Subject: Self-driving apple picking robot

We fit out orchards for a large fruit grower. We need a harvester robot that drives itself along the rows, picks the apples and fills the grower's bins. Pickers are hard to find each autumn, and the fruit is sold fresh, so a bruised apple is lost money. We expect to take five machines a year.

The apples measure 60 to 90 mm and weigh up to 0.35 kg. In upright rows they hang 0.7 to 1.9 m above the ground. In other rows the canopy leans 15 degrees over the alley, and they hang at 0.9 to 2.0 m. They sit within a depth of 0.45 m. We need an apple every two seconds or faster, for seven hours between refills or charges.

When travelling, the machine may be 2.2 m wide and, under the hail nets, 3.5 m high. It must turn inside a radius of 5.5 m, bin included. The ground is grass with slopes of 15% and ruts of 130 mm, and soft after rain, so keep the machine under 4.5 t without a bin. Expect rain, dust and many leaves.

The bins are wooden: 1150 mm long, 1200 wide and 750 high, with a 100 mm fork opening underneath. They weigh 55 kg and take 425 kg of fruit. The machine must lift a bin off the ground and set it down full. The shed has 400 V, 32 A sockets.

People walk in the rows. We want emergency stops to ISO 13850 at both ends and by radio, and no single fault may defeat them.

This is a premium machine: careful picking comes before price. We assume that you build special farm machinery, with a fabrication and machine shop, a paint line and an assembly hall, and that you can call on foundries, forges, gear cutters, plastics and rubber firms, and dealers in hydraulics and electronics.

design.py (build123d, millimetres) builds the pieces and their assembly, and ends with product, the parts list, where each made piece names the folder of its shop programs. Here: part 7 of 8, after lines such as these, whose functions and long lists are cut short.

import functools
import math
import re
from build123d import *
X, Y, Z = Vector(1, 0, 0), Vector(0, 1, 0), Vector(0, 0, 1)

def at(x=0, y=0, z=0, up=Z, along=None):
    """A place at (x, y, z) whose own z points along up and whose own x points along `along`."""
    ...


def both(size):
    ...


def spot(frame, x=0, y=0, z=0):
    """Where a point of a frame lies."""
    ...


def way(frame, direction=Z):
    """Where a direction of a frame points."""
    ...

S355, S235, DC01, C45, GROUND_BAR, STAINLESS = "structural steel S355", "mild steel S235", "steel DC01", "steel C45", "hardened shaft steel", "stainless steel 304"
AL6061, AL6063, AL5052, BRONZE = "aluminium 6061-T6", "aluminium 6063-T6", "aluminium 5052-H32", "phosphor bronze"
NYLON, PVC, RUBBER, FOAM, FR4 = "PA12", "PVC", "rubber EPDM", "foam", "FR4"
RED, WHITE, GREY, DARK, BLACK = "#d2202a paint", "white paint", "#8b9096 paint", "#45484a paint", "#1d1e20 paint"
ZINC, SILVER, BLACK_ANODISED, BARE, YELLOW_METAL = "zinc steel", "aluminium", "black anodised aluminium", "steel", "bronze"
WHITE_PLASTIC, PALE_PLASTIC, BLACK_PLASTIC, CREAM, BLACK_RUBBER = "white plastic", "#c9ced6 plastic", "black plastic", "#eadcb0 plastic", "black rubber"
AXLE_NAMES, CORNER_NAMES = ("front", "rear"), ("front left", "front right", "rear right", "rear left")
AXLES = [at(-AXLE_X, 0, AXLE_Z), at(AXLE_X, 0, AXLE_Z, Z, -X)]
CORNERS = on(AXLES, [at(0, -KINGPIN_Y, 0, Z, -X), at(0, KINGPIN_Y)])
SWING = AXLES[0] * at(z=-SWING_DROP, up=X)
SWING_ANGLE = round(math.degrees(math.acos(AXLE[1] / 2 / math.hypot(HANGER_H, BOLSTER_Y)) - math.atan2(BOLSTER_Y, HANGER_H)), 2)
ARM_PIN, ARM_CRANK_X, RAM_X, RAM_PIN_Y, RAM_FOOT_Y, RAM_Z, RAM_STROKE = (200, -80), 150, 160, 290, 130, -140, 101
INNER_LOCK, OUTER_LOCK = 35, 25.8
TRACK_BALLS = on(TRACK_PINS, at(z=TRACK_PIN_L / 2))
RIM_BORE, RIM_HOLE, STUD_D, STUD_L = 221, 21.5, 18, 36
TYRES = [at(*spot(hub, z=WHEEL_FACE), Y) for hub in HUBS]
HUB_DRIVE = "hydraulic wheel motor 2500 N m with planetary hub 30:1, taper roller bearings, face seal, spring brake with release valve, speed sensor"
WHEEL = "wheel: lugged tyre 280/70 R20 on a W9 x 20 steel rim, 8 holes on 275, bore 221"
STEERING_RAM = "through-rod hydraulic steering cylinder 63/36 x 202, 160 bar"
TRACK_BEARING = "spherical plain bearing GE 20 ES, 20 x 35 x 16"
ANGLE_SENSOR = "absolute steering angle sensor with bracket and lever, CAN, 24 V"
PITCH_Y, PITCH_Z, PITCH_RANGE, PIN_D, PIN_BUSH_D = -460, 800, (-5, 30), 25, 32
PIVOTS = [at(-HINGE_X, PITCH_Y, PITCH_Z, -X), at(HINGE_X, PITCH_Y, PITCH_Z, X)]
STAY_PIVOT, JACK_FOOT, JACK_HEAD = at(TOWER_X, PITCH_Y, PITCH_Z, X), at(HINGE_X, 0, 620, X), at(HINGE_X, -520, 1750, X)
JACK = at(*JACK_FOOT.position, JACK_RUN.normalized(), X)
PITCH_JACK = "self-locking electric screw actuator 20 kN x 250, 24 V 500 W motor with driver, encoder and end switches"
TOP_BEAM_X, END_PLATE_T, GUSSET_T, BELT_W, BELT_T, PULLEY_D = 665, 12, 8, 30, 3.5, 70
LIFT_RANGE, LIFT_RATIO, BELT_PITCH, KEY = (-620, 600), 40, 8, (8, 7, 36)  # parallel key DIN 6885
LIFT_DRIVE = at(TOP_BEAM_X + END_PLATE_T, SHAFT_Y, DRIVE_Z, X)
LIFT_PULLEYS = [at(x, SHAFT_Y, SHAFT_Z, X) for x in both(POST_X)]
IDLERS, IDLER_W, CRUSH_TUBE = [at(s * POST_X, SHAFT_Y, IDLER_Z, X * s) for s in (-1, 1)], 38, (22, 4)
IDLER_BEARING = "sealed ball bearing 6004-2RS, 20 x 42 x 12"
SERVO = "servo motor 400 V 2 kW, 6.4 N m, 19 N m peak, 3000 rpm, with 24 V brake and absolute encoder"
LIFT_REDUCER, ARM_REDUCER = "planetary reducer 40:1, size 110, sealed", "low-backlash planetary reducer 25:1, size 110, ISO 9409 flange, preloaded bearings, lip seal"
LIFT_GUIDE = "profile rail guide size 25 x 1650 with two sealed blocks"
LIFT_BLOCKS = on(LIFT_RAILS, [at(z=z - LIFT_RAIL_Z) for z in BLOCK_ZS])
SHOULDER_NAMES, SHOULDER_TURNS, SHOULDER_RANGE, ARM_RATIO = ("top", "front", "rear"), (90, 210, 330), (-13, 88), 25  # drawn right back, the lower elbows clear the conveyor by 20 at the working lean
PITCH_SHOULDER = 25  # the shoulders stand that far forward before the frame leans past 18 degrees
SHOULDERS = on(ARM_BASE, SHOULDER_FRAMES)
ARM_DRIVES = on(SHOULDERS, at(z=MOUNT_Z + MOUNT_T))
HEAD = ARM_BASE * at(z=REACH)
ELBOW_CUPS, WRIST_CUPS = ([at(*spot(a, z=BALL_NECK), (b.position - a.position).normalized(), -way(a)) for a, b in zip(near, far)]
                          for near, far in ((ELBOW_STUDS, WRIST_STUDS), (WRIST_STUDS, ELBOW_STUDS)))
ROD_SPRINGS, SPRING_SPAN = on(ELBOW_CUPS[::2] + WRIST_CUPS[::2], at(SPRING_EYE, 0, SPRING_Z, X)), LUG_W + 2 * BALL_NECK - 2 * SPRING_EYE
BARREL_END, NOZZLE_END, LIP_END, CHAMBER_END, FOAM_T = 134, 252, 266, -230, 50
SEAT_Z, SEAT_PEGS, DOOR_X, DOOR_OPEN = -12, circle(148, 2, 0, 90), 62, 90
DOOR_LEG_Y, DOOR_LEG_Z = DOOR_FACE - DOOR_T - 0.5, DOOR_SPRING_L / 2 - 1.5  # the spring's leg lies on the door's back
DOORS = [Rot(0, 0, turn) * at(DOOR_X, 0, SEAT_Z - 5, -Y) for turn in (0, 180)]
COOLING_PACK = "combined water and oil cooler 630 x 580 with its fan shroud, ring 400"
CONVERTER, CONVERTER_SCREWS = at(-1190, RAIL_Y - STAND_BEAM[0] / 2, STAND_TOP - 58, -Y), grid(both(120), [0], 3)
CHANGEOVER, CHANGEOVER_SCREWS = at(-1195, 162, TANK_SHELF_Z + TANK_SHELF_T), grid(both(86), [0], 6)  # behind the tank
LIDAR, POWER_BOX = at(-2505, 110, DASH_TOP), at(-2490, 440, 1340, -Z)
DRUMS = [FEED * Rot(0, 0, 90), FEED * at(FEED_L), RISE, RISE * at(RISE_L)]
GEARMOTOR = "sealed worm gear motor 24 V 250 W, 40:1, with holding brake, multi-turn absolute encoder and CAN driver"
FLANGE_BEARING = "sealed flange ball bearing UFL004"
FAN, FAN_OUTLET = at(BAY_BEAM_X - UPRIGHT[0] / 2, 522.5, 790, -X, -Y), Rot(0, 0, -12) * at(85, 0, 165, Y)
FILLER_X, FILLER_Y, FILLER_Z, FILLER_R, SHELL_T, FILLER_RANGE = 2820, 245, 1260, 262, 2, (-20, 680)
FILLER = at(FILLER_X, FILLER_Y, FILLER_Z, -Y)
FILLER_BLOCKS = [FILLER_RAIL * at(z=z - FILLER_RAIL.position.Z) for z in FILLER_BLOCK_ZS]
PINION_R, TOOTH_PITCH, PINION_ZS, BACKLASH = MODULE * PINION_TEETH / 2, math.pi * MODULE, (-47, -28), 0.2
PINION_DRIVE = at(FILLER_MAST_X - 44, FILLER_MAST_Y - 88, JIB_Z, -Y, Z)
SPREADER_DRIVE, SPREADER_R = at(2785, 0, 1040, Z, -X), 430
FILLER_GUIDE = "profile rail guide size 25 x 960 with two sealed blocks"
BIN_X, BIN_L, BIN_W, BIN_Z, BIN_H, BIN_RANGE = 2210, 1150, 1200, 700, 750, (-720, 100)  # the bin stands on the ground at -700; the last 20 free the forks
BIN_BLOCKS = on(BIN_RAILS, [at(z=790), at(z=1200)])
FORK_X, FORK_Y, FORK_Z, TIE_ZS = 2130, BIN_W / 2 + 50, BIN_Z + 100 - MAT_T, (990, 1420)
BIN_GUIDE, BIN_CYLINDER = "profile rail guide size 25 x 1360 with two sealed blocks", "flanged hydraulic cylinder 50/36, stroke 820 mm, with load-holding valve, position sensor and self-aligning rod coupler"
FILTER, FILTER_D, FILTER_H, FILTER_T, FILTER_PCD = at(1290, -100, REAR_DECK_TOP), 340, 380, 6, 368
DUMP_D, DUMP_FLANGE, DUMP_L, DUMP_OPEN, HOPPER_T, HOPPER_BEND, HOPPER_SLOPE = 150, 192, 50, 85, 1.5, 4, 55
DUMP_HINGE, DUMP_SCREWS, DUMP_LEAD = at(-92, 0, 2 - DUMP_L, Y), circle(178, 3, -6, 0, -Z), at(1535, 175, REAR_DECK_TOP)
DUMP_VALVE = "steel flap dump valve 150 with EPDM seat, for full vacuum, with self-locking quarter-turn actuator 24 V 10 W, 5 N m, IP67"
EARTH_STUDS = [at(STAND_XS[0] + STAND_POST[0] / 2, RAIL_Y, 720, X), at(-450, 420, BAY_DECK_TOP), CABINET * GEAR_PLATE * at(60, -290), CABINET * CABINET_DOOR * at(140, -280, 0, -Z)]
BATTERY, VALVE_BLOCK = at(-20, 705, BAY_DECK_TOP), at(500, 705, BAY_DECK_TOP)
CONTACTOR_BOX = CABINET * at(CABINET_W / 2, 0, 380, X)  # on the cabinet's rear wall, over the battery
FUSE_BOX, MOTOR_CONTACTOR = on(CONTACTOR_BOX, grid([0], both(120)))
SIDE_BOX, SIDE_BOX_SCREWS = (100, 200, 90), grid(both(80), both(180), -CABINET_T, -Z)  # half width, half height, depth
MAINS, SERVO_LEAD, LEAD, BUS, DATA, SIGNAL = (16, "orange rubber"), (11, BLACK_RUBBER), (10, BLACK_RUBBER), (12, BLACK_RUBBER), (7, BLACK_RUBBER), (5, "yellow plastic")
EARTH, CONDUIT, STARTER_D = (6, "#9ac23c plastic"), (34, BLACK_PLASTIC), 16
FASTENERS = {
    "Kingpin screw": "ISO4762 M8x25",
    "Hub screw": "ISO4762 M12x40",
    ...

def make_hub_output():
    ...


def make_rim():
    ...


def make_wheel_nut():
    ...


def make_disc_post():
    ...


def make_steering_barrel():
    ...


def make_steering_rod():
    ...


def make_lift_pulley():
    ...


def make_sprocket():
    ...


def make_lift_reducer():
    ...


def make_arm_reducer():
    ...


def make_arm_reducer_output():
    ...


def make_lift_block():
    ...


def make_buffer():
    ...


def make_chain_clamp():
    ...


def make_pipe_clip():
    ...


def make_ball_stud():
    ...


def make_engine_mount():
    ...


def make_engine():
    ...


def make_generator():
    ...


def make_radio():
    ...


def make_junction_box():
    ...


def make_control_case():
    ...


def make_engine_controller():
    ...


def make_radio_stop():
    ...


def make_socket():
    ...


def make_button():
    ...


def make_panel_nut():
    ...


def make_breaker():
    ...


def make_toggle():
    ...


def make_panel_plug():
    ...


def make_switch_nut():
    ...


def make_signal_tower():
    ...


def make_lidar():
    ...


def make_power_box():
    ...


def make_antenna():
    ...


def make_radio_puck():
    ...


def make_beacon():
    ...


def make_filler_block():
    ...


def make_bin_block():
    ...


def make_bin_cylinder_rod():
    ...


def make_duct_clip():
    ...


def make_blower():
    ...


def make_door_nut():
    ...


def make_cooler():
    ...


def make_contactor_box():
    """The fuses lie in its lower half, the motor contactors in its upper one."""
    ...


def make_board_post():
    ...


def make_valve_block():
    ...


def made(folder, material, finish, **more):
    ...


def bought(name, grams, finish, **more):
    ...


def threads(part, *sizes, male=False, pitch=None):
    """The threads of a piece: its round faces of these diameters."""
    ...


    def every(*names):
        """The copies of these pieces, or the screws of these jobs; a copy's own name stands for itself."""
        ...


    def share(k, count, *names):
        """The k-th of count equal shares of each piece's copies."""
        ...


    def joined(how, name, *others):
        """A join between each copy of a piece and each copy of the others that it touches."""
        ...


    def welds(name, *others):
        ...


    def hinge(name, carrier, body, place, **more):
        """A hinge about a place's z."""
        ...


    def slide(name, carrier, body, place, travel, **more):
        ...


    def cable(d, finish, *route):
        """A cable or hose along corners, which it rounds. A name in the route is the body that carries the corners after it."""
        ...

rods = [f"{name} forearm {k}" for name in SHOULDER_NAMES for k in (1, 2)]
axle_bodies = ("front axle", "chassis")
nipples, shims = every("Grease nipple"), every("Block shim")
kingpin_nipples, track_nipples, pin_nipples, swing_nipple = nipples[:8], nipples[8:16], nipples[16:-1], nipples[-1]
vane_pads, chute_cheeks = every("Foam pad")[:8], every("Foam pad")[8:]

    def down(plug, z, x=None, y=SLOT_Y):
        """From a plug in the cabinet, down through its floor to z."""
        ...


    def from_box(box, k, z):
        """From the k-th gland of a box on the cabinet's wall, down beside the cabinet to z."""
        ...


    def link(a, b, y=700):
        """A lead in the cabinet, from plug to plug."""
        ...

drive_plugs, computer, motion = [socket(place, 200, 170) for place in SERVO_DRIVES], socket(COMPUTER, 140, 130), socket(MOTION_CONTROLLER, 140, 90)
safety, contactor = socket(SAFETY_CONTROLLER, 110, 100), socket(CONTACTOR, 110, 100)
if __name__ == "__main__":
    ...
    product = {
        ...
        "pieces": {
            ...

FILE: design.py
            "Hub output": bought(HUB_DRIVE, 18000, DARK, threads=threads(make_hub_output(), STUD_D, male=True)),
            "Rim": bought(WHEEL, 24000, WHITE, threads=threads(make_rim(), 12)),
            "Tyre": bought(WHEEL, 32000, "#3b3936 rubber", material="rubber"),
            "Wheel nut": bought("wheel nut DIN 74361 with collar, M18 x 1.5, class 10", 95, ZINC, threads=threads(make_wheel_nut(), STUD_D)),
            "Disc post": made("disc_post", AL6061, SILVER, threads=threads(make_disc_post(), 12, male=True)),
            "Wheel disc": made("wheel_disc", AL5052, WHITE),
            "Steering barrel": bought(STEERING_RAM, 8000, BLACK, threads=threads(make_steering_barrel(), 12)),
            "Steering rod": bought(STEERING_RAM, 5200, "chrome", threads=threads(make_steering_rod(), 16)),
            "Track rod": made("track_rod", S355, BLACK),
            "Track bearing": bought(TRACK_BEARING, 40, "blackened steel"),
            "Track ball": bought(TRACK_BEARING, 25, BARE),
            "Track pin": made("track_pin", C45, BARE),
            "Track washer": bought("hardened washer DIN 6340, 17 x 45 x 6", 65, "blackened steel"),
            "Angle sensor": bought(ANGLE_SENSOR, 700, WHITE_PLASTIC),
            "Sensor lever": bought(ANGLE_SENSOR, 60, ZINC),
            "Lever post": bought("steel spacer sleeve 6.4 x 12 x 65", 40, ZINC),
            "Tower upright": made("tower_upright", S355, RED),
            "Pivot stand": made("pivot_stand", S355, RED),
            "Jack stand": made("jack_stand", S355, RED),
            "Stay stand": made("stay_stand", S355, RED),
            "Front post": made("front_post", AL6063, SILVER),
            "Rear post": made("rear_post", AL6063, SILVER),
            "Front side post": made("front_side_post", AL6063, SILVER),
            "Rear side post": made("rear_side_post", AL6063, SILVER),
            "Foot lug": made("foot_lug", S355, RED),
            "Jack lug": made("jack_lug", S355, RED),
            "Stay": made("stay", S235, "#d9d4c4, paint"),
            "Stay tab": made("stay_tab", S355, "#d9d4c4, paint"),
            "Stay eye": made("stay_eye", S355, "#d9d4c4, paint"),
            "Frame bush": made("frame_bush", BRONZE, YELLOW_METAL),
            "Frame pin": made("frame_pin", C45, BARE),
            "Pin washer": made("pin_washer", S235, ZINC),
            "Jack barrel": bought(PITCH_JACK, 19000, RED),
            "Jack rod": bought(PITCH_JACK, 6000, "chrome"),
            "Top beam": made("top_beam", S355, RED),
            "Top end plate": made("top_end_plate", S355, RED),
            "Drive plate": made("drive_plate", S355, RED),
            "Gusset": made("gusset", S355, RED),
            "Tension block": made("tension_block", S355, RED),
            "Shaft bearing": bought("sealed flange ball bearing FYTB 25 TF", 450, DARK),
            "Shaft bearing ring": bought("sealed flange ball bearing FYTB 25 TF", 150, BARE),
            "Lift shaft": made("lift_shaft", GROUND_BAR, BARE),
            "Shaft key": bought("parallel key DIN 6885 A 8 x 7 x 36", 15, BARE),
            "Lift pulley": bought("toothed pulley 8M, 28 teeth, bore 25 with keyway", 750, "blackened steel", threads=threads(make_lift_pulley(), 8)),
            "Sprocket": bought("duplex sprocket 10B-2, 16 teeth, bore 25 with keyway", 950, "blackened steel", threads=threads(make_sprocket(), 8)),
            "Drive chain": bought("duplex roller chain 10B-2, 38 links with a connecting link", 1100, BARE),
            "Lift belt": bought("open toothed belt 8M-30, steel cord, 4160 long", 850, BLACK_RUBBER, material="rubber"),
            "Idler": made("idler", AL6061, SILVER),
            "Idler outer ring": bought(IDLER_BEARING, 45, BARE),
            "Idler inner ring": bought(IDLER_BEARING, 24, BARE),
            "Idler pin": made("idler_pin", C45, BARE),
            "Bearing spacer": made("bearing_spacer", C45, BARE),
            "Crush tube": made("crush_tube", AL6061, SILVER),
            "Idler spacer": made("idler_spacer", C45, BARE),
            "Pulley cap": made("pulley_cap", DC01, BLACK),
            "Cap lid": made("cap_lid", DC01, BLACK),
            "Lift reducer": bought(LIFT_REDUCER, 4800, DARK, threads=threads(make_lift_reducer(), 8)),
            "Lift reducer input": bought(LIFT_REDUCER, 400, BARE),
            "Lift reducer output": bought(LIFT_REDUCER, 1500, BARE),
            "Arm reducer": bought(ARM_REDUCER, 4500, SILVER, threads=threads(make_arm_reducer(), 8)),
            "Arm reducer input": bought(ARM_REDUCER, 400, BARE),
            "Arm reducer output": bought(ARM_REDUCER, 1700, BARE, threads=threads(make_arm_reducer_output(), 6)),
            "Servo": bought(SERVO, 6200, BLACK),
            "Servo rotor": bought(SERVO, 1800, BARE),
            "Drive cover": made("drive_cover", DC01, RED),
            "Drive cover lid": made("drive_cover_lid", DC01, RED),
            "Motor hood": made("motor_hood", DC01, DARK),
            "Lift rail": bought(LIFT_GUIDE, 5600, BARE),
            "Lift block": bought(LIFT_GUIDE, 510, "blackened steel", threads=threads(make_lift_block(), 6)),
            "Block shim": bought("laminated stainless shim for a size 25 guide block, 2 thick, peeled to suit in steps of 0.05", 22, "stainless steel"),
            "Stop block": made("stop_block", AL6061, BLACK_ANODISED),
            "Buffer": bought("rubber buffer 24 x 25 with M8 stud", 25, BLACK_RUBBER, material="rubber", threads=threads(make_buffer(), 8, male=True)),
            "Limit switch": bought("inductive limit switch, range 4, 24 V PNP", 60, "#e0b020 plastic"),
            "Cross beam": made("cross_beam", AL6063, DARK),
            "Side arm": made("side_arm", AL6063, DARK),
            "Back bar": made("back_bar", AL6063, DARK),
            "Cheek": made("cheek", AL6061, DARK),
            "Chain bracket": made("chain_bracket", AL6061, DARK),
            "Chain clamp": bought("end clamp for round cable chain 44, with strain relief and M8 stud", 90, BLACK_PLASTIC, threads=threads(make_chain_clamp(), 8, male=True)),
            "Flag": made("flag", S235, ZINC),
            "Belt clamp": made("belt_clamp", AL6061, BLACK_ANODISED),
            "Camera": bought("stereo camera with LED lamps, IP67, Ethernet, 24 V 60 W", 3200, DARK),
            "Bin camera": bought("time-of-flight camera 110 x 90 degrees with bracket, IP67, Ethernet, 24 V 12 W", 750, GREY),
            "Pipe clip": bought("lined pipe clip 80 with M8 stud", 140, ZINC, threads=threads(make_pipe_clip(), 8, male=True)),
            "Carriage pipe": made("carriage_pipe", AL6063, SILVER),
            "Arm base": made("arm_base", AL6061, BLACK_ANODISED),
            "Shoulder mount": made("shoulder_mount", AL6061, BLACK_ANODISED),
            "Upper arm": made("upper_arm", AL6061, SILVER),
            "Arm dowel": bought("hardened steel diamond locating pin, shank 6 m6 x 12, collar 10 x 2, head 5.97 x 6", 5, BARE),
            "Elbow pin": made("elbow_pin", STAINLESS, "stainless, steel"),
            "Ball stud": bought("hardened ball stud 16, M8, long neck", 35, BARE, threads=threads(make_ball_stud(), 8, male=True)),
            "Ball cup": made("ball_cup", NYLON, BLACK_PLASTIC),
            "Forearm rod": made("forearm_rod", AL6061, BLACK_ANODISED),
            "Rod spring": made("rod_spring", STAINLESS, "stainless, steel"),
            "Moving plate": made("moving_plate", AL6061, SILVER),
            "Inner tube": made("inner_tube", NYLON, PALE_PLASTIC),
            "Door": made("door", NYLON, BLACK_PLASTIC),
            "Door pad": made("door_pad", FOAM, "#55585c, plastic"),
            "Door pin": bought("ISO2338 4x70", 7, BARE),
            "Door spring": bought("stainless torsion spring 1 x 7, 15 turns, wound 45 degrees past its seat", 2, "stainless steel"),
            "Barrel": made("barrel", NYLON, BLACK_PLASTIC),
            "Nozzle": made("nozzle", NYLON, PALE_PLASTIC),
            "Nozzle liner": made("nozzle_liner", FOAM, "#55585c, plastic"),
            "Lip": made("lip", RUBBER, BLACK_RUBBER),
            "Band clamp": bought("stainless V-band clamp 158 with latch", 160, "stainless steel", flexible=True),
            "Chamber": made("chamber", NYLON, BLACK_PLASTIC),
            "Catch foam": made("catch_foam", FOAM, CREAM),
            "Wide washer": bought("large washer ISO 7093, 6.4 x 18 x 1.6", 3, ZINC),
            "Head camera": bought("small stereo camera with fruit passage sensor, Ethernet, 24 V 4 W", 90, DARK),
            "Nose beam": made("nose_beam", S355, RED),
            "Nose post": made("nose_post", S235, RED),
            "Radiator post": made("radiator_post", S235, RED),
            "Outrigger": made("outrigger", S235, RED),
            "Hood post": made("hood_post", S235, RED),
            "Engine pad": made("engine_pad", S235, RED),
            "Stand leg": made("stand_leg", S235, RED),
            "Shelf leg": made("shelf_leg", S235, RED),
            "Stand beam": made("stand_beam", S235, RED),
            "Tank shelf": made("tank_shelf", S235, RED),
            "Engine mount": bought("bonded steel and rubber engine mount 56 x 40, M12", 260, BLACK, threads=threads(make_engine_mount(), 12) + threads(make_engine_mount(), 12, male=True)),
            "Engine": bought("four-cylinder diesel engine 56 kW with fan, air cleaner, silencer, starter, 24 V alternator and energise-to-run fuel valve with its relay, SAE 4", 285000, DARK, threads=threads(make_engine(), 10)),
            "Generator": bought("generator 400 V 12 kW with 20 A breaker, side lugs and through drive, SAE 4 and SAE B", 105000, "#2c4f7c paint", threads=threads(make_generator(), 12)),
            "Generator foot": made("generator_foot", S355, BLACK),
            "Pumps": bought("load-sensing tandem hydraulic pump: traction, blower and steering sections, SAE B", 36000, BLACK),
            "Radiator": bought(COOLING_PACK, 38000, "#55585b paint"),
            "Fan shroud": bought(COOLING_PACK, 5500, BLACK),
            "Fuel tank": bought("aluminium fuel tank 28 l with straps and feet, full", 30000, "#9a9da0 paint"),
            "Belly tank": bought("aluminium underfloor fuel tank 76 l with baffles, straps, pick-up and level sender, full", 78000, BLACK),
            "Oil filter": bought("hydraulic pressure filter with bracket", 6500, SILVER),
            "Hood side": made("hood_side", DC01, RED),
            "Hood nut": bought("CLINCH M6", 2, ZINC),
            "Hood lid": made("hood_lid", DC01, RED),
            "Guard upright": made("guard_upright", S235, DARK),
            "Guard rail": made("guard_rail", S235, DARK),
            "Guard bar": made("guard_bar", S235, DARK),
            "Guard foot": made("guard_foot", S235, DARK),
            "Dash": made("dash", S235, DARK),
            "Box plate": made("box_plate", S235, DARK),
            "Mast foot": made("mast_foot", S235, WHITE),
            "Mast post": made("mast_post", S235, WHITE),
            "Boom": made("boom", S235, WHITE),
            "Mast": made("mast", AL6063, WHITE),
            "Mast plug": bought("ribbed rubber tube plug 70", 45, "white rubber", material="rubber"),
            "Mast clamp": bought("stainless saddle clamp 70 x 120", 700, "stainless steel"),
            "Radio": bought("radio modem and Ethernet switch, IP67, 24 V 10 W", 1200, WHITE_PLASTIC, threads=threads(make_radio(), 6)),
            "Junction box": bought("CAN input and output module for engine and front axle, IP67, 24 V", 2400, WHITE_PLASTIC, threads=threads(make_junction_box(), 6)),
            "Converter": bought("sealed, potted charger and supply 400 V to 24 V, 125 A, IP67, in a finned case without vents", 9000, GREY),
            "Changeover": bought("interlocked four-pole changeover 400 V 32 A, break before make, with 30 mA residual current device, IP65", 2200, GREY),
            "Control case": bought("steel enclosure 305 x 400 x 150, IP66", 6100, WHITE, threads=threads(make_control_case(), 4, 5, 6)),
            "Terminal strip": bought("terminal strip 24 V 20 A, 28 ways, on its rail", 400, "brass"),
            "Control panel": made("control_panel", AL5052, WHITE),
            "Engine controller": bought("engine and generator controller with display, 24 V", 400, "#4a4c50 plastic", threads=threads(make_engine_controller(), 4)),
            "Radio stop": bought("two-channel radio stop receiver, 24 V", 250, "#9fb4d0 plastic", threads=threads(make_radio_stop(), 4)),
            "Socket": bought("capped service socket, M22", 40, PALE_PLASTIC, threads=threads(make_socket(), 22, male=True)),
            "Button": bought("push button, M22, 24 V 2 A", 40, "#d8402c plastic", threads=threads(make_button(), 22, male=True)),
            "Panel nut": bought("lock nut M22 x 1.5", 5, BLACK_PLASTIC, threads=threads(make_panel_nut(), 22)),
            "Breaker": bought("thermal circuit breaker, push to reset, 24 V 10 A, M12 x 1", 15, BLACK_PLASTIC, threads=threads(make_breaker(), 12, male=True, pitch=1)),
            "Rocker": bought("SWITCH rocker", 6, BLACK_PLASTIC),
            "Toggle": bought("toggle switch 24 V 15 A, M12 x 1", 25, "chrome", threads=threads(make_toggle(), 12, male=True, pitch=1)),
            "Panel plug": bought("slotted blanking plug M12 x 1", 4, "chrome", threads=threads(make_panel_plug(), 12, male=True, pitch=1)),
            "Switch nut": bought("panel nut M12 x 1", 2, "chrome", threads=threads(make_switch_nut(), 12, pitch=1)),
            "Tower bracket": made("tower_bracket", S235, DARK),
            "Signal tower": bought("LED signal tower 50, five colours, 24 V 5 W", 350, "#b9c4c4 plastic", threads=threads(make_signal_tower(), 12, male=True)),
            "Lidar": bought("16-line lidar, Ethernet, 24 V 8 W", 830, GREY, threads=threads(make_lidar(), 6)),
            "Work lamp": bought("LED work lamp 24 V 50 W with foot", 1900, GREY),
            "Power box": bought("distribution box with 400 V 32 A industrial inlet, breaker and 30 mA residual current device", 7500, WHITE, threads=threads(make_power_box(), 5, 6)),
            "Bay deck": made("bay_deck", S235, RED),
            "Rear deck": made("rear_deck", S235, RED),
            "Tail beam": made("tail_beam", S355, RED),
            "Tower beam": made("tower_beam", S355, RED),
            "Post plate": made("post_plate", S355, RED),
            "Ram pad": made("ram_pad", S355, RED),
            "Jib strut": made("jib_strut", S355, RED),
            "Jib": made("jib", S355, RED),
            "Jib plate": made("jib_plate", S355, RED),
            "Pinion bracket": made("pinion_bracket", S355, RED),
            "Blower leg": made("blower_leg", S355, RED),
            "Blower arm": made("blower_arm", S355, RED),
            "Blower plate": made("blower_plate", S235, RED),
            "Conveyor foot": made("conveyor_foot", S235, RED),
            "Feed side": made("feed_side", S235, DARK),
            "Ejector stand": made("ejector_stand", S235, DARK),
            "Baffle stand": made("baffle_stand", S235, DARK),
            "Baffle foam": made("baffle_foam", FOAM, CREAM),
            "Ejector": made("ejector", NYLON, BLACK_PLASTIC),
            "Ejector fan": bought("high-speed radial fan 400 V 3.7 kW, 0.16 m3/s at 14.5 kPa, with variable speed driver and inlet filter", 19000, DARK),
            "Feed bed": made("feed_bed", S235, DARK),
            "Rise side": made("rise_side", S235, RED),
            "Rise bed": made("rise_bed", S235, RED),
            "Rise guard": made("rise_guard", DC01, DARK),
            "Chute": made("chute", S235, RED),
            "Chute pad": made("chute_pad", FOAM, "#55585c, plastic"),
            "Bed foam": made("bed_foam", FOAM, "#55585c, plastic"),
            "Side foam": made("side_foam", FOAM, "#55585c, plastic"),
            "Inlet cushion": made("inlet_cushion", FOAM, "#55585c, plastic"),
            "Brake flap": made("brake_flap", RUBBER, BLACK_RUBBER),
            "Drum": made("drum", AL6061, SILVER),
            "Feed belt": bought("elastic conveyor belt 200 x 3, welded in place at 2% stretch", 2600, "#3f4443 rubber", material="rubber"),
            "Rise belt": bought("cleated elastic conveyor belt 200 wide, welded in place at 2% stretch", 3400, "#3f4443 rubber", material="rubber"),
            "Flange bearing": bought(FLANGE_BEARING, 110, DARK),
            "Flange bearing ring": bought(FLANGE_BEARING, 90, BARE),
            "Stub axle": made("stub_axle", STAINLESS, "stainless, steel"),
            "Gearmotor": bought(GEARMOTOR, 4200, GREY),
            "Gearmotor shaft": bought(GEARMOTOR, 600, BARE),
            "Canopy": made("canopy", S235, GREY),
            "Canopy leg": made("canopy_leg", S235, GREY),
            "Antenna": bought("satellite receiver with tilt sensor, 24 V 4 W", 800, WHITE_PLASTIC, threads=threads(make_antenna(), 6)),
            "Radio puck": bought("puck antenna for the satellite receiver's correction signal, M12 stud", 150, WHITE_PLASTIC, threads=threads(make_radio_puck(), 12, male=True)),
            "Beacon": bought("LED beacon 50, 24 V 3 W, M12 stud", 90, PALE_PLASTIC, threads=threads(make_beacon(), 12, male=True)),
            "Wall tray": made("wall_tray", DC01, DARK),
            "Wall foot": made("wall_foot", S235, DARK),
            "Wall cap": made("wall_cap", DC01, GREY),
            "Foam bar": made("foam_bar", FOAM, CREAM),
            "Filler mast": made("filler_mast", AL6063, DARK),
            "Filler rail": bought(FILLER_GUIDE, 3300, BARE),
            "Filler block": bought(FILLER_GUIDE, 510, "blackened steel", threads=threads(make_filler_block(), 6)),
            "Level sensor": bought("optical distance sensor for the fruit level, IP67, 24 V", 70, "#2a5caa plastic"),
            "Rack": made("rack", C45, BARE),
            "Pinion": made("pinion", C45, BARE),
            "Pinion key": bought("parallel key DIN 6885 A 6 x 6 x 28", 8, BARE),
            "Filler side": made("filler_side", S235, RED),
            "Filler cover": made("filler_cover", S235, RED),
            "Front shell": made("front_shell", DC01, RED),
            "Back shell": made("back_shell", DC01, RED),
            "Shell liner": made("shell_liner", FOAM, "#55585c, plastic"),
            "Cross plate": made("cross_plate", S235, RED),
            "Tie rod": made("tie_rod", S235, RED),
            "Spreader bracket": made("spreader_bracket", S235, RED),
            "Wheel hub": made("wheel_hub", AL6061, SILVER),
            "Vane": made("vane", RUBBER, BLACK_RUBBER),
            "Screw sleeve": bought("steel spacer sleeve 6.4 x 10 x 7", 3, ZINC),
            "Vane strip": made("vane_strip", AL5052, SILVER),
            "Foam pad": made("foam_pad", FOAM, "#55585c, plastic"),
            "Pocket cushion": made("pocket_cushion", FOAM, "#55585c, plastic"),
            "Spreader hub": made("spreader_hub", AL6061, SILVER),
            "Spreader pad": made("spreader_pad", RUBBER, BLACK_RUBBER),
            "Pad clamp": made("pad_clamp", AL5052, SILVER),
            "Pad cushion": made("pad_cushion", FOAM, "#55585c, plastic"),
            "Curtain": made("curtain", AL5052, "#5a5d60, paint"),
            "Bin post": made("bin_post", S355, GREY),
            "Bin rail": bought(BIN_GUIDE, 4300, BARE),
            "Bin block": bought(BIN_GUIDE, 510, "blackened steel", threads=threads(make_bin_block(), 6)),
            "Slide plate": made("slide_plate", S355, RED),
            "Fork tie": made("fork_tie", S355, RED),
            "Fork upright": made("fork_upright", S355, RED),
            "Fork": made("fork", S355, RED),
            "Fork mat": made("fork_mat", RUBBER, BLACK_RUBBER),
            "Fork brace": made("fork_brace", S355, RED),
            "Fork strut": made("fork_strut", S355, RED),
            "Horn": made("horn", S355, RED),
            "Horn plate": made("horn_plate", S355, RED),
            "Bin cylinder": bought(BIN_CYLINDER, 14000, BLACK),
            "Bin cylinder rod": bought(BIN_CYLINDER, 8700, "chrome", threads=threads(make_bin_cylinder_rod(), 20)),
            "Bin": bought("wooden orchard bin 1150 x 1200 x 750", 55000, "#cdb48f paint", material="pine", prop=True),
            "Stop button": bought("emergency stop button in its box, two channels, 24 V", 250, "#f0c419 plastic"),
            "Filter base": made("filter_base", S235, BLACK),
            "Dump valve": bought(DUMP_VALVE, 2600, BLACK),
            "Dump flap": bought(DUMP_VALVE, 950, ZINC),
            "Leaf hopper": made("leaf_hopper", DC01, BLACK),
            "Filter rod": made("filter_rod", STAINLESS, "stainless steel"),
            "Duct post": made("duct_post", S355, BLACK),
            "Duct clip": bought("lined pipe clip 110 with M8 stud", 180, ZINC, threads=threads(make_duct_clip(), 8, male=True)),
            "Filter drum": made("filter_drum", DC01, BLACK),
            "Filter ring": made("filter_ring", S235, BLACK),
            "Lid gasket": made("lid_gasket", RUBBER, BLACK_RUBBER),
            "Lid washer": bought("ISO7089 M6", 1, ZINC),
            "Filter lid": made("filter_lid", S235, BLACK),
            "Spigot": made("spigot", S235, BLACK),
            "Leaf filter": bought("washable pleated filter cartridge 160 x 260, 1.2 m2, with rubber gasket and bolt hole", 1200, "#c8c2a8 plastic"),
            "Coupler": bought("rubber pipe sleeve 110 x 64", 190, "white rubber", material="rubber"),
            "Hose clip": bought("stainless worm drive hose clip 110 to 130", 35, "stainless steel", flexible=True),
            "Riser pipe": made("riser_pipe", PVC, WHITE_PLASTIC),
            "Slant pipe": made("slant_pipe", PVC, WHITE_PLASTIC),
            "Short pipe": made("short_pipe", PVC, WHITE_PLASTIC),
            "Reducing sleeve": bought("PVC reducer for 110 pipe, with an 80 hose tail", 190, WHITE_PLASTIC, material=PVC),
            "Drop pipe": made("drop_pipe", PVC, WHITE_PLASTIC),
            "Outlet pipe": made("outlet_pipe", PVC, WHITE_PLASTIC),
            "Blower pipe": made("blower_pipe", PVC, WHITE_PLASTIC),
            "Half elbow": bought("PVC elbow 110, 45 degrees", 380, WHITE_PLASTIC, material=PVC),
            "Elbow": bought("PVC elbow 110, 90 degrees", 520, WHITE_PLASTIC, material=PVC),

            "Blower": bought("lobe blower 22 kW, 0.35 m3/s at 38 kPa, with hydraulic drive, relief and vent valve and vacuum sensor", 165000, BLACK, threads=threads(make_blower(), 8)),
            "Silencer": bought("absorption silencer 190 x 480, lagged inside a jacket that stays under 50 C", 26000, BLACK),
            "Oil tank": bought("hydraulic reservoir 40 l with return filter and breather, full", 55000, RED),
            "Rear module": bought("CAN input and output module for the rear, IP67, with a separate 24 V 60 A motor bus, four 15 A fused outlets and one of 2 A", 1900, WHITE_PLASTIC),
            "Plinth": made("plinth", S235, RED),
            "Cabinet shell": made("cabinet_shell", DC01, WHITE),
            "Cabinet lintel": made("cabinet_lintel", DC01, WHITE),
            "Door seal": made("door_seal", FOAM, BLACK_PLASTIC),
            "Door spacer": bought("captive spacer ring 5.3 x 10 x 2", 1, ZINC),
            "Earth stud": bought("welded earth stud M6 x 16 with nuts and serrated washers", 12, "brass", material=S235),
            "Cabinet floor": made("cabinet_floor", S235, WHITE),
            "Cable entry": bought("split cable entry frame with rubber grommets and cord grip", 220, BLACK_PLASTIC),
            "Cabinet roof": made("cabinet_roof", DC01, WHITE),
            "Mounting plate": made("mounting_plate", S235, WHITE),
            "Door nut": bought("blind self-clinching nut M5", 2, ZINC, threads=threads(make_door_nut(), 5)),
            "Cabinet door": made("cabinet_door", DC01, WHITE),
            "Cooler": bought("air-to-air cabinet cooler 600 W with two fans and IP54 door gasket, 24 V 40 W", 7000, GREY, threads=threads(make_cooler(), 5)),
            "Servo drive": bought("servo drive 400 V, 6 A, 18 A peak, real-time bus, brake output, safe torque off", 2700, BLACK_PLASTIC),
            "Computer": bought("vision computer with graphics processor, 24 V 250 W", 5200, DARK),
            "Motion controller": bought("real-time motion and vehicle controller with CAN, 24 V 20 W", 900, GREY),
            "Safety controller": bought("two-channel safety controller, 24 V 5 W", 400, "#f0c419 plastic"),
            "Contactor": bought("safety contactor pair 400 V 40 A with breaker and residual current device, 24 V coils", 1400, GREY),
            "Contactor box": bought("power distribution unit 24 V 150 A, IP67: ten fuses, CAN splitter, and a safety contactor pair with mirror contacts on its motor outlets", 4200, GREY, threads=threads(make_contactor_box(), 5)),
            "Board post": bought("hexagon spacer M3 x 10, male and female", 2, "brass", threads=threads(make_board_post(), 3) + threads(make_board_post(), 3, male=True)),
            "Stop board": made("stop_board", FR4, "green"),
            "Battery": bought("battery 24 V 80 Ah in its box, with fuse and isolator", 48000, BLACK_PLASTIC),
            "Valve block": bought("hydraulic valve block: relief and lock valves, flow dividers, brake, steering, blower and bin sections, 24 V CAN", 32000, SILVER, threads=threads(make_valve_block(), 8)),
            "Enable valve": bought("flanged double pump enable and dump valve, pilot operated, open to tank without current, 24 V 24 W", 4800, SILVER),
            **{name: {"bought": size} for name, size in FASTENERS.items()},
        },
        "bodies": {
            "chassis": every("Front rail"),
            "front axle": [*every("Swing beam", "Swing sleeve", "Ram lug", "Swing bush"), *share(0, 3, "Yoke rib"), *share(2, 3, "Yoke rib"), *every("Kingpin screw")[:12],
                *share(0, 2, "Axle end", "Yoke plate", "Kingpin", "Thrust washer", "Steering barrel", "Ram screw", "Angle sensor", "Sensor screw"), *kingpin_nipples[:4]],
            "front left knuckle": [*share(0, 4, "Knuckle plate", "Knuckle ear", "Ear rib", "Steering arm", "Kingpin bush", "Hub case", "Hub screw",
                "Sensor lever", "Lever post", "Lever screw"), *share(0, 8, "Track ball", "Track pin", "Track washer", "Track screw")],
            "front right knuckle": [*share(1, 4, "Knuckle plate", "Knuckle ear", "Ear rib", "Steering arm", "Kingpin bush", "Hub case", "Hub screw",
                "Sensor lever", "Lever post", "Lever screw"), *share(1, 8, "Track ball", "Track pin", "Track washer", "Track screw")],
            "rear right knuckle": [*share(2, 4, "Knuckle plate", "Knuckle ear", "Ear rib", "Steering arm", "Kingpin bush", "Hub case", "Hub screw",
                "Sensor lever", "Lever post", "Lever screw"), *share(2, 8, "Track ball", "Track pin", "Track washer", "Track screw")],
            "rear left knuckle": [*share(3, 4, "Knuckle plate", "Knuckle ear", "Ear rib", "Steering arm", "Kingpin bush", "Hub case", "Hub screw",
                "Sensor lever", "Lever post", "Lever screw"), *share(3, 8, "Track ball", "Track pin", "Track washer", "Track screw")],
            "front left wheel": share(0, 4, "Hub output", "Rim", "Tyre", "Wheel nut", "Disc post", "Wheel disc", "Disc screw"),
            "front right wheel": share(1, 4, "Hub output", "Rim", "Tyre", "Wheel nut", "Disc post", "Wheel disc", "Disc screw"),
            "rear right wheel": share(2, 4, "Hub output", "Rim", "Tyre", "Wheel nut", "Disc post", "Wheel disc", "Disc screw"),
            "rear left wheel": share(3, 4, "Hub output", "Rim", "Tyre", "Wheel nut", "Disc post", "Wheel disc", "Disc screw"),
            "front steering rod": [*share(0, 2, "Steering rod"), *share(4, 8, "Track ball", "Track pin", "Track washer", "Track screw"), *share(5, 8, "Track ball", "Track pin",
                "Track washer", "Track screw")],
            "rear steering rod": [*share(1, 2, "Steering rod"), *share(6, 8, "Track ball", "Track pin", "Track washer", "Track screw"), *share(7, 8, "Track ball", "Track pin",
                "Track washer", "Track screw")],
            "front left track rod": [*every("Track rod-1", "Track bearing-1", "Track bearing-5"), *track_nipples[0:2]],
            "front right track rod": [*every("Track rod-2", "Track bearing-2", "Track bearing-6"), *track_nipples[2:4]],
            "rear right track rod": [*every("Track rod-3", "Track bearing-3", "Track bearing-7"), *track_nipples[4:6]],
            "rear left track rod": [*every("Track rod-4", "Track bearing-4", "Track bearing-8"), *track_nipples[6:8]],
            "frame": [*every("Front post", "Rear post", "Front side post", "Rear side post", "Foot lug", "Jack lug", "Lug screw", "Side screw",
                "Stay", "Stay tab", "Stay eye", "Stay screw", "Frame bush", "Top beam", "Top end plate", "Drive plate", "Gusset", "Tension block",
                "Tension screw", "Gusset screw", "Shaft bearing", "Shaft bearing screw", "Drive chain", "Lift belt", "Idler inner ring", "Idler pin",
                "Bearing spacer", "Crush tube", "Idler spacer", "Idler screw", "Pulley cap", "Cap lid", "Cap screw", "Lift reducer", "Drive cover",
                "Drive cover lid", "Drive cover screw", "Lift rail", "Lift rail screw", *share(0, 2, "Stop block", "Stop screw"), *every("Buffer")[:4], "Limit switch",
                "Switch screw", "Chain clamp-1", "Motor hood"), *share(3, 4, "Servo", "Reducer screw", "Servo screw")],
            "jack rod": [*share(4, 5, "Frame pin", "Pin washer", "Pin screw"), *every("Jack rod"), pin_nipples[4]],
            "jack barrel": every("Jack barrel"),
            "lift shaft": [*every("Shaft bearing ring", "Lift shaft", "Shaft key", "Lift pulley"), *share(0, 2, "Sprocket"),
                *share(0, 4, "Pulley screw"), *share(1, 4, "Pulley screw"), *share(2, 4, "Pulley screw")],
            "lift gear": [*share(1, 2, "Sprocket"), *share(3, 4, "Pulley screw"), *every("Lift reducer output")],
            "front idler": share(0, 2, "Idler", "Idler outer ring"),
            "rear idler": share(1, 2, "Idler", "Idler outer ring"),
            "lift rotor": [*every("Lift reducer input"), *share(3, 4, "Servo rotor")],
            "carriage": [*every("Arm reducer", "Lift block", *shims[:4], "Chain bracket", "Chain clamp-2", "Cross beam", "Side arm", "Back bar", "Cheek", "Flag", "Flag screw", "Lift block screw",
                "Belt clamp", "Clamp screw", *share(0, 2, "Camera", "Camera screw"), "Pipe clip", "Carriage pipe", "Arm base", "Base screw", "Shoulder mount",
                "Mount screw"), *share(0, 4, "Servo", "Reducer screw", "Servo screw"), *share(1, 4, "Servo", "Reducer screw", "Servo screw"),
                *share(2, 4, "Servo", "Reducer screw", "Servo screw")],
            "top rotor": [*share(0, 3, "Arm reducer input"), *share(0, 4, "Servo rotor")],
            "front rotor": [*share(1, 3, "Arm reducer input"), *share(1, 4, "Servo rotor")],
            "rear rotor": [*share(2, 3, "Arm reducer input"), *share(2, 4, "Servo rotor")],
            "top upper arm": [*share(0, 3, "Arm reducer output", "Upper arm", "Arm dowel", "Arm screw", "Elbow pin"), *share(0, 6, "Ball stud")],
            "front upper arm": [*share(1, 3, "Arm reducer output", "Upper arm", "Arm dowel", "Arm screw", "Elbow pin"), *share(1, 6, "Ball stud")],
            "rear upper arm": [*share(2, 3, "Arm reducer output", "Upper arm", "Arm dowel", "Arm screw", "Elbow pin"), *share(2, 6, "Ball stud")],
            "head": [*share(3, 6, "Ball stud"), *share(4, 6, "Ball stud"), *share(5, 6, "Ball stud"), *every("Moving plate", "Inner tube", "Door pin",
                "Door spring", "Barrel", "Nozzle", "Nozzle liner", "Lip", "Band clamp", "Chamber", "Catch foam", "Head screw", "Head camera",
                "Head camera screw"), *share(0, 3, "Wide washer"), *share(1, 3, "Wide washer")],
            "top forearm 1": [*share(0, 12, "Ball cup"), *share(6, 12, "Ball cup"), *share(0, 6, "Forearm rod", "Rod spring"),
                *share(3, 6, "Rod spring")],
            "top forearm 2": [*share(1, 12, "Ball cup"), *share(7, 12, "Ball cup"), *share(1, 6, "Forearm rod")],
            "front forearm 1": [*share(2, 12, "Ball cup"), *share(8, 12, "Ball cup"), *share(2, 6, "Forearm rod"), *share(1, 6, "Rod spring"),
                *share(4, 6, "Rod spring")],
            "front forearm 2": [*share(3, 12, "Ball cup"), *share(9, 12, "Ball cup"), *share(3, 6, "Forearm rod")],
            "rear forearm 1": [*share(4, 12, "Ball cup"), *share(10, 12, "Ball cup"), *share(4, 6, "Forearm rod"), *share(2, 6, "Rod spring"),
                *share(5, 6, "Rod spring")],
            "rear forearm 2": [*share(5, 12, "Ball cup"), *share(11, 12, "Ball cup"), *share(5, 6, "Forearm rod")],
            "rear door": share(0, 2, "Door", "Door pad"),
            "front door": share(1, 2, "Door", "Door pad"),
            "feed drum": [*share(0, 4, "Drum"), *share(0, 8, "Drum screw"), *share(4, 8, "Drum screw"), *share(0, 7, "Flange bearing ring",
                "Stub axle"), *share(0, 5, "Gearmotor shaft")],
            "feed idler": [*share(1, 4, "Drum"), *share(1, 8, "Drum screw"), *share(5, 8, "Drum screw"), *share(1, 7, "Flange bearing ring",
                "Stub axle"), *share(4, 7, "Flange bearing ring", "Stub axle")],
            "rise idler": [*share(2, 4, "Drum"), *share(2, 8, "Drum screw"), *share(6, 8, "Drum screw"), *share(2, 7, "Flange bearing ring",
                "Stub axle"), *share(5, 7, "Flange bearing ring", "Stub axle")],
            "rise drum": [*share(3, 4, "Drum"), *share(3, 8, "Drum screw"), *share(7, 8, "Drum screw"), *share(3, 7, "Flange bearing ring",
                "Stub axle"), *share(1, 5, "Gearmotor shaft")],
            "filler": [*share(6, 7, "Flange bearing"), *share(2, 5, "Gearmotor"), *share(4, 5, "Gearmotor"), *share(6, 12, "Flange screw"),
                *share(9, 12, "Flange screw"), *share(11, 12, "Flange screw"), *every("Filler mast", "Filler rail", "Filler rail screw",
                *share(1, 2, "Stop block", "Stop screw"), *every("Buffer")[4:], "Cross plate-1", "Inlet cushion", "Shell liner",
                "Level sensor", "Level sensor screw", "Rack", "Rack screw", "Filler side", "Filler cover", "Front shell", "Back shell",
                "Tie rod", "Tie screw", "Spreader bracket", "Curtain", "Curtain screw")],
            "filler wheel": [*share(6, 7, "Flange bearing ring", "Stub axle"), *share(2, 5, "Gearmotor shaft"), *every("Wheel hub", "Wheel set screw",
                "Vane", "Vane strip", *vane_pads, "Pocket cushion", "Vane screw"), *share(0, 2, "Screw sleeve")],
            "pinion": [*share(3, 5, "Gearmotor shaft"), *every("Pinion", "Pinion key"), *share(0, 2, "Hub set screw")],
            "spreader": [*share(4, 5, "Gearmotor shaft"), *share(1, 2, "Hub set screw", "Screw sleeve"), *every("Spreader hub", "Spreader pad",
                "Pad clamp", "Pad cushion", "Pad screw")],
            "dump flap": every("Dump flap"),
            "bin carrier": every("Bin block", *shims[4:8], "Slide plate", "Bin block screw", "Fork tie", "Fork upright", "Fork", "Fork mat", "Fork brace",
                "Fork strut", "Horn", "Horn plate", "Horn screw", "Bin cylinder rod", "Bin"),
        },
        "joins": [
            # Chassis and knuckles: MIG fillet welds
            *welds("Bay beam", "Sill", "Bay rail", "Beam cap", "Front rail", "Rear rail"), *welds("Belly pan", "Sill", "Bay beam", "Bay rail"),
            *welds("Axle beam", "Rear rail", "Axle end", "Ram shelf"), *welds("Yoke plate", "Axle end"),
            *welds("Axle gusset", "Axle beam", "Axle end", "Rear rail"),
            *welds("Bolster", "Front rail", "Axle hanger"), *welds("Swing beam", "Swing sleeve", "Axle end", "Yoke rib", "Ram lug"),
            *welds("Yoke rib", "Yoke plate", "Axle end"), *welds("Ear rib", "Knuckle ear", "Knuckle plate"), *joined("press", "Swing bush", "Swing sleeve"),
            *welds("Knuckle plate", "Knuckle ear", "Steering arm"),
            *joined("press", "Kingpin bush", "Knuckle ear", "Steering arm"), *joined("press", "Track bearing", "Track rod"),
            # Lift frame and carriage: MIG on steel, TIG on aluminium
            *welds("Bay beam", "Pivot stand", "Jack stand"), *welds("Tower upright", "Rear rail", "Stay stand"), *welds("Stay", "Stay tab", "Stay eye"),
            *welds("Top beam", "Top end plate", "Drive plate", "Gusset"), *welds("Drive cover", "Drive cover lid"),
            *welds("Gusset", "Tension block"), *welds("Pulley cap", "Cap lid"),
            *welds("Side arm", "Cross beam", "Back bar", "Cheek"), *welds("Cross beam", "Cheek", "Chain bracket"),
            *joined("press", "Frame bush", "Foot lug", "Jack lug", "Stay eye"), *joined("press", "Idler outer ring", "Idler"),
            *joined("press", "Idler inner ring", "Idler pin"),  # a push fit, clamped end to end by the idler screw
            *joined("press", "Lift shaft", "Shaft bearing ring"),  # a push fit, locked by the ring's own set screws
            *joined("clamp", "Pipe clip", "Carriage pipe"), *joined("clamp", "Duct clip", "Drop pipe"),
            # Arm and head
            *joined("press", "Elbow pin", "Upper arm"), *joined("press", "Arm dowel", "Upper arm"), *joined("glue", "Ball cup", "Forearm rod"), *joined("glue", "Door pin", "Inner tube"), *joined("glue", "Door pad", "Door"),
            *joined("glue", "Nozzle", "Nozzle liner", "Lip"), *joined("clamp", "Band clamp", "Nozzle", "Barrel"), *joined("glue", "Catch foam", "Chamber"),
            # Nose, stand, guard and mast
            *welds("Front rail", "Nose beam", "Radiator post", "Outrigger", "Engine pad", "Stand leg", "Shelf leg"), *welds("Nose post", "Nose beam"), *welds("Hood post", "Outrigger"),
            *welds("Stand leg", "Stand beam", "Tank shelf"), *welds("Shelf leg", "Tank shelf"),
            *welds("Guard upright", "Guard rail", "Guard bar", "Guard foot"), *welds("Dash", "Guard rail", "Box plate"), *welds("Mast post", "Mast foot", "Boom"),
            *joined("clamp", "Mast clamp", "Mast"), *joined("press", "Mast plug", "Mast"), *joined("press", "Hood nut", "Hood side"), *joined("snap", "Rocker", "Control panel"),
            # Rear of the chassis, conveyors, filler, bin carrier and filter drum
            *welds("Bay deck", "Bay rail"), *welds("Rear rail", "Rear deck", "Tail beam", "Ram pad"), *welds("Tower beam", "Tower upright", "Post plate", "Jib strut"), *welds("Tail beam", "Post plate"),
            *welds("Jib", "Jib strut", "Jib plate"), *welds("Jib plate", "Pinion bracket"), *welds("Blower leg", "Bay beam", "Blower arm"), *welds("Blower arm", "Blower plate"),
            *welds("Feed side", "Feed bed", "Conveyor foot"), *welds("Feed side", "Ejector stand", "Baffle stand"),
            *welds("Rise side", "Rise bed", "Chute", "Cross plate", "Conveyor foot"), *welds("Canopy", "Canopy leg"), *welds("Wall tray", "Wall foot", "Wall cap"),
            *welds("Filler side", "Front shell", "Back shell", "Tie rod", "Spreader bracket", "Cross plate"),
            *welds("Fork upright", "Fork", "Fork tie", "Fork brace"), *welds("Fork", "Fork brace", "Fork strut"), *welds("Fork brace", "Fork strut"), *welds("Fork tie", "Slide plate", "Horn"), *welds("Horn", "Horn plate"),
            *welds("Filter drum", "Filter base", "Filter ring"), *welds("Leaf hopper", "Filter base"), *welds("Duct post", "Rear deck"), *welds("Filter lid", "Spigot"),
            *joined("press", "Stub axle", "Flange bearing ring"),  # a push fit, locked by the ring's own eccentric collar
            *joined("glue", "Bed foam", "Feed bed"), *joined("glue", "Side foam", "Feed side"), *joined("glue", "Inlet cushion", "Cross plate"),
            *joined("glue", "Chute pad", "Chute"), *joined("glue", "Foam bar", "Wall tray"), *joined("glue", "Fork mat", "Fork"), *joined("rests", "Bin", "Fork mat"),
            *joined("glue", "Baffle foam", "Baffle stand"), *joined("glue", "Brake flap", "Cross plate"), *joined("glue", *chute_cheeks), *joined("glue", "Shell liner", "Back shell"),
            *joined("glue", "Foam pad", "Vane", "Vane strip", "Rise side"), *joined("glue", "Pocket cushion", "Vane strip"), *joined("glue", "Pad cushion", "Spreader pad", "Pad clamp"),
            *joined("glue", "Reducing sleeve", "Short pipe"),
            *joined("press", "Coupler", "Spigot", "Riser pipe", "Outlet pipe", "Blower pipe", "Blower"), *joined("clamp", "Hose clip", "Coupler"),
            *[join for name in ("Half elbow", "Elbow") for join in joined("glue", name, "Riser pipe", "Slant pipe", "Short pipe", "Drop pipe", "Outlet pipe", "Blower pipe")],
            *welds("Cabinet shell", "Cabinet floor", "Cabinet roof", "Mounting plate", "Cabinet lintel"), *welds("Cabinet lintel", "Cabinet floor", "Cabinet roof"),
            *joined("press", "Door nut", "Cabinet shell"),  # clinched: the sheet flows into the nut's groove, as at the hood
            *joined("glue", "Door seal", "Cabinet shell"), *welds("Earth stud", "Stand leg", "Bay deck", "Mounting plate", "Cabinet door"),
        ],
        "joints": [
            hinge("axle swing", "chassis", "front axle", SWING, range=both(SWING_ANGLE), holds_by="load"),
            *[hinge(f"{name} steering", axle_bodies[k // 2], f"{name} knuckle", CORNERS[k], range=(-INNER_LOCK, OUTER_LOCK) if k % 2 else (-OUTER_LOCK, INNER_LOCK)) for k, name in enumerate(CORNER_NAMES)],
            *[hinge(f"{name} wheel", f"{name} knuckle", f"{name} wheel", tyre) for name, tyre in zip(CORNER_NAMES, TYRES)],
            *[slide(f"{name} steering ram", body, f"{name} steering rod", axle * at(RAM_X, 0, RAM_Z, Y), both(RAM_STROKE)) for name, body, axle in zip(AXLE_NAMES, axle_bodies, AXLES)],
            *[{**hinge(f"{name} track rod", f"{name.split()[0]} steering rod", f"{name} track rod", ball), "type": "ball"} for name, ball in zip(CORNER_NAMES, TRACK_BALLS[4:])],
            hinge("pitch", "chassis", "frame", at(*PIVOTS[1].position, -X), range=PITCH_RANGE, after={f"{name} shoulder": PITCH_SHOULDER for name in SHOULDER_NAMES}),
            hinge("jack foot", "chassis", "jack barrel", JACK_FOOT), slide("jack", "jack barrel", "jack rod", JACK, (-212, 32)),
            slide("lift", "frame", "carriage", LIFT_BLOCKS[0], LIFT_RANGE),
            hinge("lift shaft", "frame", "lift shaft", LIFT_PULLEYS[1]), hinge("lift gear", "frame", "lift gear", LIFT_DRIVE), hinge("lift rotor", "frame", "lift rotor", LIFT_DRIVE),
            *[hinge(f"{name} idler", "frame", f"{name} idler", at(*idler.position, X)) for name, idler in zip(AXLE_NAMES, IDLERS)],
            *[hinge(f"{name} shoulder", "carriage", f"{name} upper arm", place, range=SHOULDER_RANGE) for name, place in zip(SHOULDER_NAMES, SHOULDERS)],
            *[hinge(f"{name} rotor", "carriage", f"{name} rotor", place) for name, place in zip(SHOULDER_NAMES, ARM_DRIVES)],
            *[{**hinge(rod.replace("forearm", "elbow"), f"{rod.split()[0]} upper arm", rod, cup), "type": "ball"} for rod, cup in zip(rods, ELBOW_CUPS)],
            {**hinge("wrist", rods[0], "head", WRIST_CUPS[0]), "type": "ball"},
            *[hinge(f"{name} door", "head", f"{name} door", HEAD * door, range=(0, DOOR_OPEN)) for name, door in zip(("rear", "front"), DOORS)],
            *[hinge(name, "chassis", name, drum) for name, drum in zip(("feed drum", "feed idler", "rise idler", "rise drum"), DRUMS)],
            slide("filler lift", "chassis", "filler", FILLER_BLOCKS[0], FILLER_RANGE), hinge("pinion", "chassis", "pinion", PINION_DRIVE),
            hinge("filler wheel", "filler", "filler wheel", FILLER), hinge("distributor", "filler", "spreader", SPREADER_DRIVE),
            hinge("leaf dump", "chassis", "dump flap", FILTER * DUMP_HINGE, range=(0, DUMP_OPEN)),
            slide("bin lift", "chassis", "bin carrier", BIN_BLOCKS[0], BIN_RANGE, after={"filler lift": 60}),
        ],
        "stops": [{"joint": "axle swing", "at": angle, "between": ["Swing beam-1", "Bolster-1"]} for angle in both(SWING_ANGLE)],
        "loops": [
            *[{"between": [f"{name} track rod", f"{name} knuckle"], "type": "ball", "at": ball.position, "axis": Z} for name, ball in zip(CORNER_NAMES, TRACK_BALLS)],
            {"between": ["jack rod", "frame"], "at": JACK_HEAD.position, "axis": X},
            *[{"between": [rod, "head"], "type": "ball", "at": cup.position, "axis": way(cup)} for rod, cup in zip(rods[1:], WRIST_CUPS[1:])],
        ],
        "couples": [
            # The clamp is fast to the belt's straight run, so the shaft turns once for each pitch circle of lift
            {"follows": "lift shaft", "drive": "lift", "ratio": -360 / (math.pi * (PULLEY_D + BELT_T)), "between": ["Lift pulley-2", "Belt clamp-2"], "belt": "Lift belt-2"},
            *[{"follows": f"{name} idler", "drive": "lift shaft", "between": share(k, 2, "Idler", "Lift pulley"), "belt": f"Lift belt-{k + 1}"} for k, name in enumerate(AXLE_NAMES)],
            {"follows": "lift gear", "drive": "lift shaft", "between": ["Sprocket-2", "Sprocket-1"], "belt": "Drive chain-1"},
            {"follows": "lift rotor", "drive": "lift gear", "ratio": LIFT_RATIO, "between": ["Lift reducer input-1", "Lift reducer output-1"], "unit": True},
            *[{"follows": f"{name} rotor", "drive": f"{name} shoulder", "ratio": ARM_RATIO, "between": share(k, 3, "Arm reducer input", "Arm reducer output"), "unit": True} for k, name in enumerate(SHOULDER_NAMES)],
            {"follows": "feed idler", "drive": "feed drum", "between": ["Drum-2", "Drum-1"], "belt": "Feed belt-1"},
            {"follows": "rise idler", "drive": "rise drum", "between": ["Drum-3", "Drum-4"], "belt": "Rise belt-1"},
            {"follows": "pinion", "drive": "filler lift", "ratio": math.degrees(1 / PINION_R), "between": ["Pinion-1", "Rack-1"]},
        ],
        "springs": [
            *[{"copy": f"Rod spring-{k + 1}", "from": [rods[k % 3 * 2], place.position], "to": [rods[k % 3 * 2 + 1], spot(place, z=SPRING_SPAN)]} for k, place in enumerate(ROD_SPRINGS)],
            *[{"copy": f"Door spring-{k + 1}", "from": ["head", spot(HEAD * door, 13.8, 4.5, -DOOR_LEG_Z)], "to": [f"{name} door", spot(HEAD * door, -30, DOOR_LEG_Y, DOOR_LEG_Z)]} for k, (name, door) in enumerate(zip(("rear", "front"), DOORS))],
        ],
        "drives": [
            *[{"joint": f"{name} wheel", "by": share(k, 4, "Hub case", "Hub output"), "rated": 2500, "peak": 3500, "speed": 190, "brake": True} for k, name in enumerate(CORNER_NAMES)],
            # 80 bar, relieved at 100, on the 2100 mm2 annulus, at an arm of 220 straight ahead and 70 at the inner lock, where 950 N m are needed. Lock valves hold it
            *[{"joint": f"{name} left steering", "by": share(k, 2, "Steering barrel", "Steering rod"), "rated": 1150, "peak": 1450, "speed": 15, "brake": True} for k, name in enumerate(AXLE_NAMES)],
            {"joint": "pitch", "by": ["Jack barrel-1", "Jack rod-1"], "rated": 8800, "peak": 11000, "speed": 1.5, "brake": True},
            # 6.4 N m x 40 x 0.85 on a 36.7 radius; the belts limit the peak
            {"joint": "lift", "by": share(3, 4, "Servo", "Servo rotor"), "rated": 5900, "peak": 8000, "speed": 285, "brake": True},
            # 6.4 N m x 25 x 0.95; the reducer limits the peak
            *[{"joint": f"{name} shoulder", "by": share(k, 4, "Servo", "Servo rotor"), "rated": 150, "peak": 300, "speed": 720, "brake": True} for k, name in enumerate(SHOULDER_NAMES)],
            # Worm gearmotors: 41 N m at 37 rpm
            *[{"joint": name, "by": share(k, 5, "Gearmotor", "Gearmotor shaft"), "rated": 41, "peak": 70, "speed": 220, "brake": True}
              for k, name in ((0, "feed drum"), (1, "rise drum"), (2, "filler wheel"), (4, "distributor"))],
            {"joint": "filler lift", "by": share(3, 5, "Gearmotor", "Gearmotor shaft"), "rated": 1500, "peak": 2600, "speed": 95, "brake": True},
            # Its gear locks itself
            {"joint": "leaf dump", "by": ["Dump valve-1", "Dump flap-1"], "rated": 5, "peak": 8, "speed": 15, "brake": True},
            # 60 bar on the 50 bore. Its load-holding valve holds it
            {"joint": "bin lift", "by": ["Bin cylinder-1", "Bin cylinder rod-1"], "rated": 8000, "peak": 11700, "speed": 100, "brake": True},
        ],
        "tools": [
            {"on": "Lip-1", "at": spot(HEAD, z=LIP_END), "payload_kg": 0.35},
            {"on": "Fork-1", "at": [BIN_X + BIN_L / 2, 0, FORK_Z], "payload_kg": 425},
        ],
        "carries": [
            {"on": ["Fork-1", "Fork-2"], "newtons": 4700},
        ],
        # 400 V, 17 A: generator > contactor pair and breaker > four servo drives (6 A, 18 A peak each) and ejector fan (7 A).
        # Generator or power box (shore inlet) > interlocked changeover > converter: the two never meet, and the inlet's pins stay dead.
        # Each 400 V cable has its earth core; generator, mounting plate and cabinet door are also bonded to the chassis by studs of their own.
        # 24 V, 125 A: converter > battery with its fuse > starter, and contactor box (35 mm2). Its fused branches: computer and cooler 20 A, controllers and stop board 10 A,
        # servo drives' logic and brakes 10 A (4 x 1.3 A, looped from drive to drive), front module 15 A, rear module 10 A, motor contactor 100 A.
        # 24 V motor rail, 87 A: motor contactor > valve block's coils (10 A, fuse 15), jack (21 A, fuse 30, 4 mm2), feed gear motor (11 A, fuse 15, 2.5 mm2), and the rear module's
        # motor bus (45 A, fuse 60, 16 mm2) > four gear motors and the dump valve, each with its own fuse and cable.
        # CAN runs in the same cables from the splitter in the contactor box; no motor current passes a controller.
        # Servos: one hybrid cable each (power, brake, encoder) from its drive; the drives and the computer hang on the motion controller's real-time bus.
        # Ethernet with 24 V: computer > carriage, head, rear and two bin cameras. Ethernet: computer > radio and switch > lidar, which take their 24 V from the front module.
        # Front module (CAN): engine, control box, lamp, tower, front angle and wheel sensors. Each device of the panel has its own two-core lead to the control box's terminal strip; the engine controller's loom runs in a conduit.
        # Rear module (CAN): level sensor, blower, bin cylinder, antenna, beacon, rear sensors. Motion controller: limit switches and CAN.
        # Stop circuit, hard-wired in two channels: four buttons and the radio stop, each on its own cable > safety controller > safe torque off of the four servo drives,
        # and stop board (24 V, 3.2 A) > 400 V contactors, motor contactor, enable valve, engine's fuel valve, brake valve and vacuum vent.
        # The board's two relays report back by their break contacts: the safety controller tries each in turn before a start, and stays off if one has welded.
        # Electric drives lose torque and supply, and their brakes fall in. The pumps are dumped to tank, the valve block's coils go dead and the engine stops;
        # spring brakes hold the wheels, and lock valves the steering and the bin.
        "cables": [
            # Supply
            cable(*MAINS, *down(contactor, 690), (contactor.X, 470, 690), (-900, 470, 690), (-900, 310, 790), (-1290, 310, 790), (-1290, 195, 790)),
            cable(*MAINS, (-1290, 178, 815), (-1290, 178, 945), (-1480, 150, 945), (-1480, 170, 1040), spot(CHANGEOVER, -74, 8, 57)),
            cable(*MAINS, spot(CHANGEOVER, z=130), spot(CONVERTER, -5, -115, 48)),
            cable(*MAINS, spot(POWER_BOX, z=420), spot(POWER_BOX, z=520), (-2130, 345, 820), (-2130, 305, 625), (-1180, 292, 625), (-1180, 288, 1040), spot(CHANGEOVER, 15, 44, 57)),
            cable(14, "red rubber", (-1040, 160, 1220), (-890, 160, 1220), (-890, 340, 1220), (-890, 340, 900), (-790, 830, 830), (-210, 830, 830), (-210, 745, 830), spot(BATTERY, -190, 40, 250)),
            cable(14, BLACK_RUBBER, (-1040, 185, 1195), (-865, 185, 1195), (-865, 340, 1200), (-865, 340, 900), (-770, 810, 860), (-280, 810, 860), (-210, 665, 860), spot(BATTERY, -190, -40, 250)),
            *[cable(14, colour, spot(BATTERY, -201, y, 241), spot(BATTERY, -285, y, 241), spot(CONTACTOR_BOX, 40 + y, -SIDE_BOX[1], 25)) for colour, y in (("red rubber", 40), (BLACK_RUBBER, -40))],
            *[cable(*lead, *from_box(FUSE_BOX, k, z), (x, 470, z), *down(plug, z, x)[::-1])
              for lead, k, plug, x, z in ((LEAD, 2, computer + X * 60, -400, 690), (DATA, 3, motion + X * 30, -420, 715), (DATA, 4, motion, -435, 730))],
            *[cable(STARTER_D, colour, spot(BATTERY, -179, y, 241), (-150, 705 + y, 761), (-150, 812, z), (-820, 812, z), (-930, 290, z + 50), (-1440, 290, z + 50),
                    (-1520, 240, z + 50), (-1690, 240, z + 50), (-1720, 195, end), (-1770, 195, end))
              for colour, y, z, end in (("red rubber", 40, 797, 820), (BLACK_RUBBER, -40, 775, 790))],
            cable(*LEAD, *down(contactor + X * 22, 745, -410), (-410, 478, 745), (-340, 478, 745), (-340, 600, 745), (450, 600, 745), (540, 665, 790), (720, 665, 790), spot(FAN, -65, 0, 70)),
            # Earths
            cable(*EARTH, (-1340, 195, 740), (-1340, 240, 740), spot(EARTH_STUDS[0], z=16)),
            cable(*EARTH, *down(spot(EARTH_STUDS[2], z=16), 580, -575), (-450, 420, 580), spot(EARTH_STUDS[1], z=16)),
            cable(*EARTH, spot(EARTH_STUDS[2], z=14), spot(EARTH_STUDS[2], 0, 20, 150), spot(EARTH_STUDS[3], z=80), spot(EARTH_STUDS[3], z=16)),
            # In the cabinet
            *[cable(*LEAD, *link(contactor + X * (12 * k - 24), plug + X * 16, 720 + 12 * k)) for k, plug in enumerate(drive_plugs)],
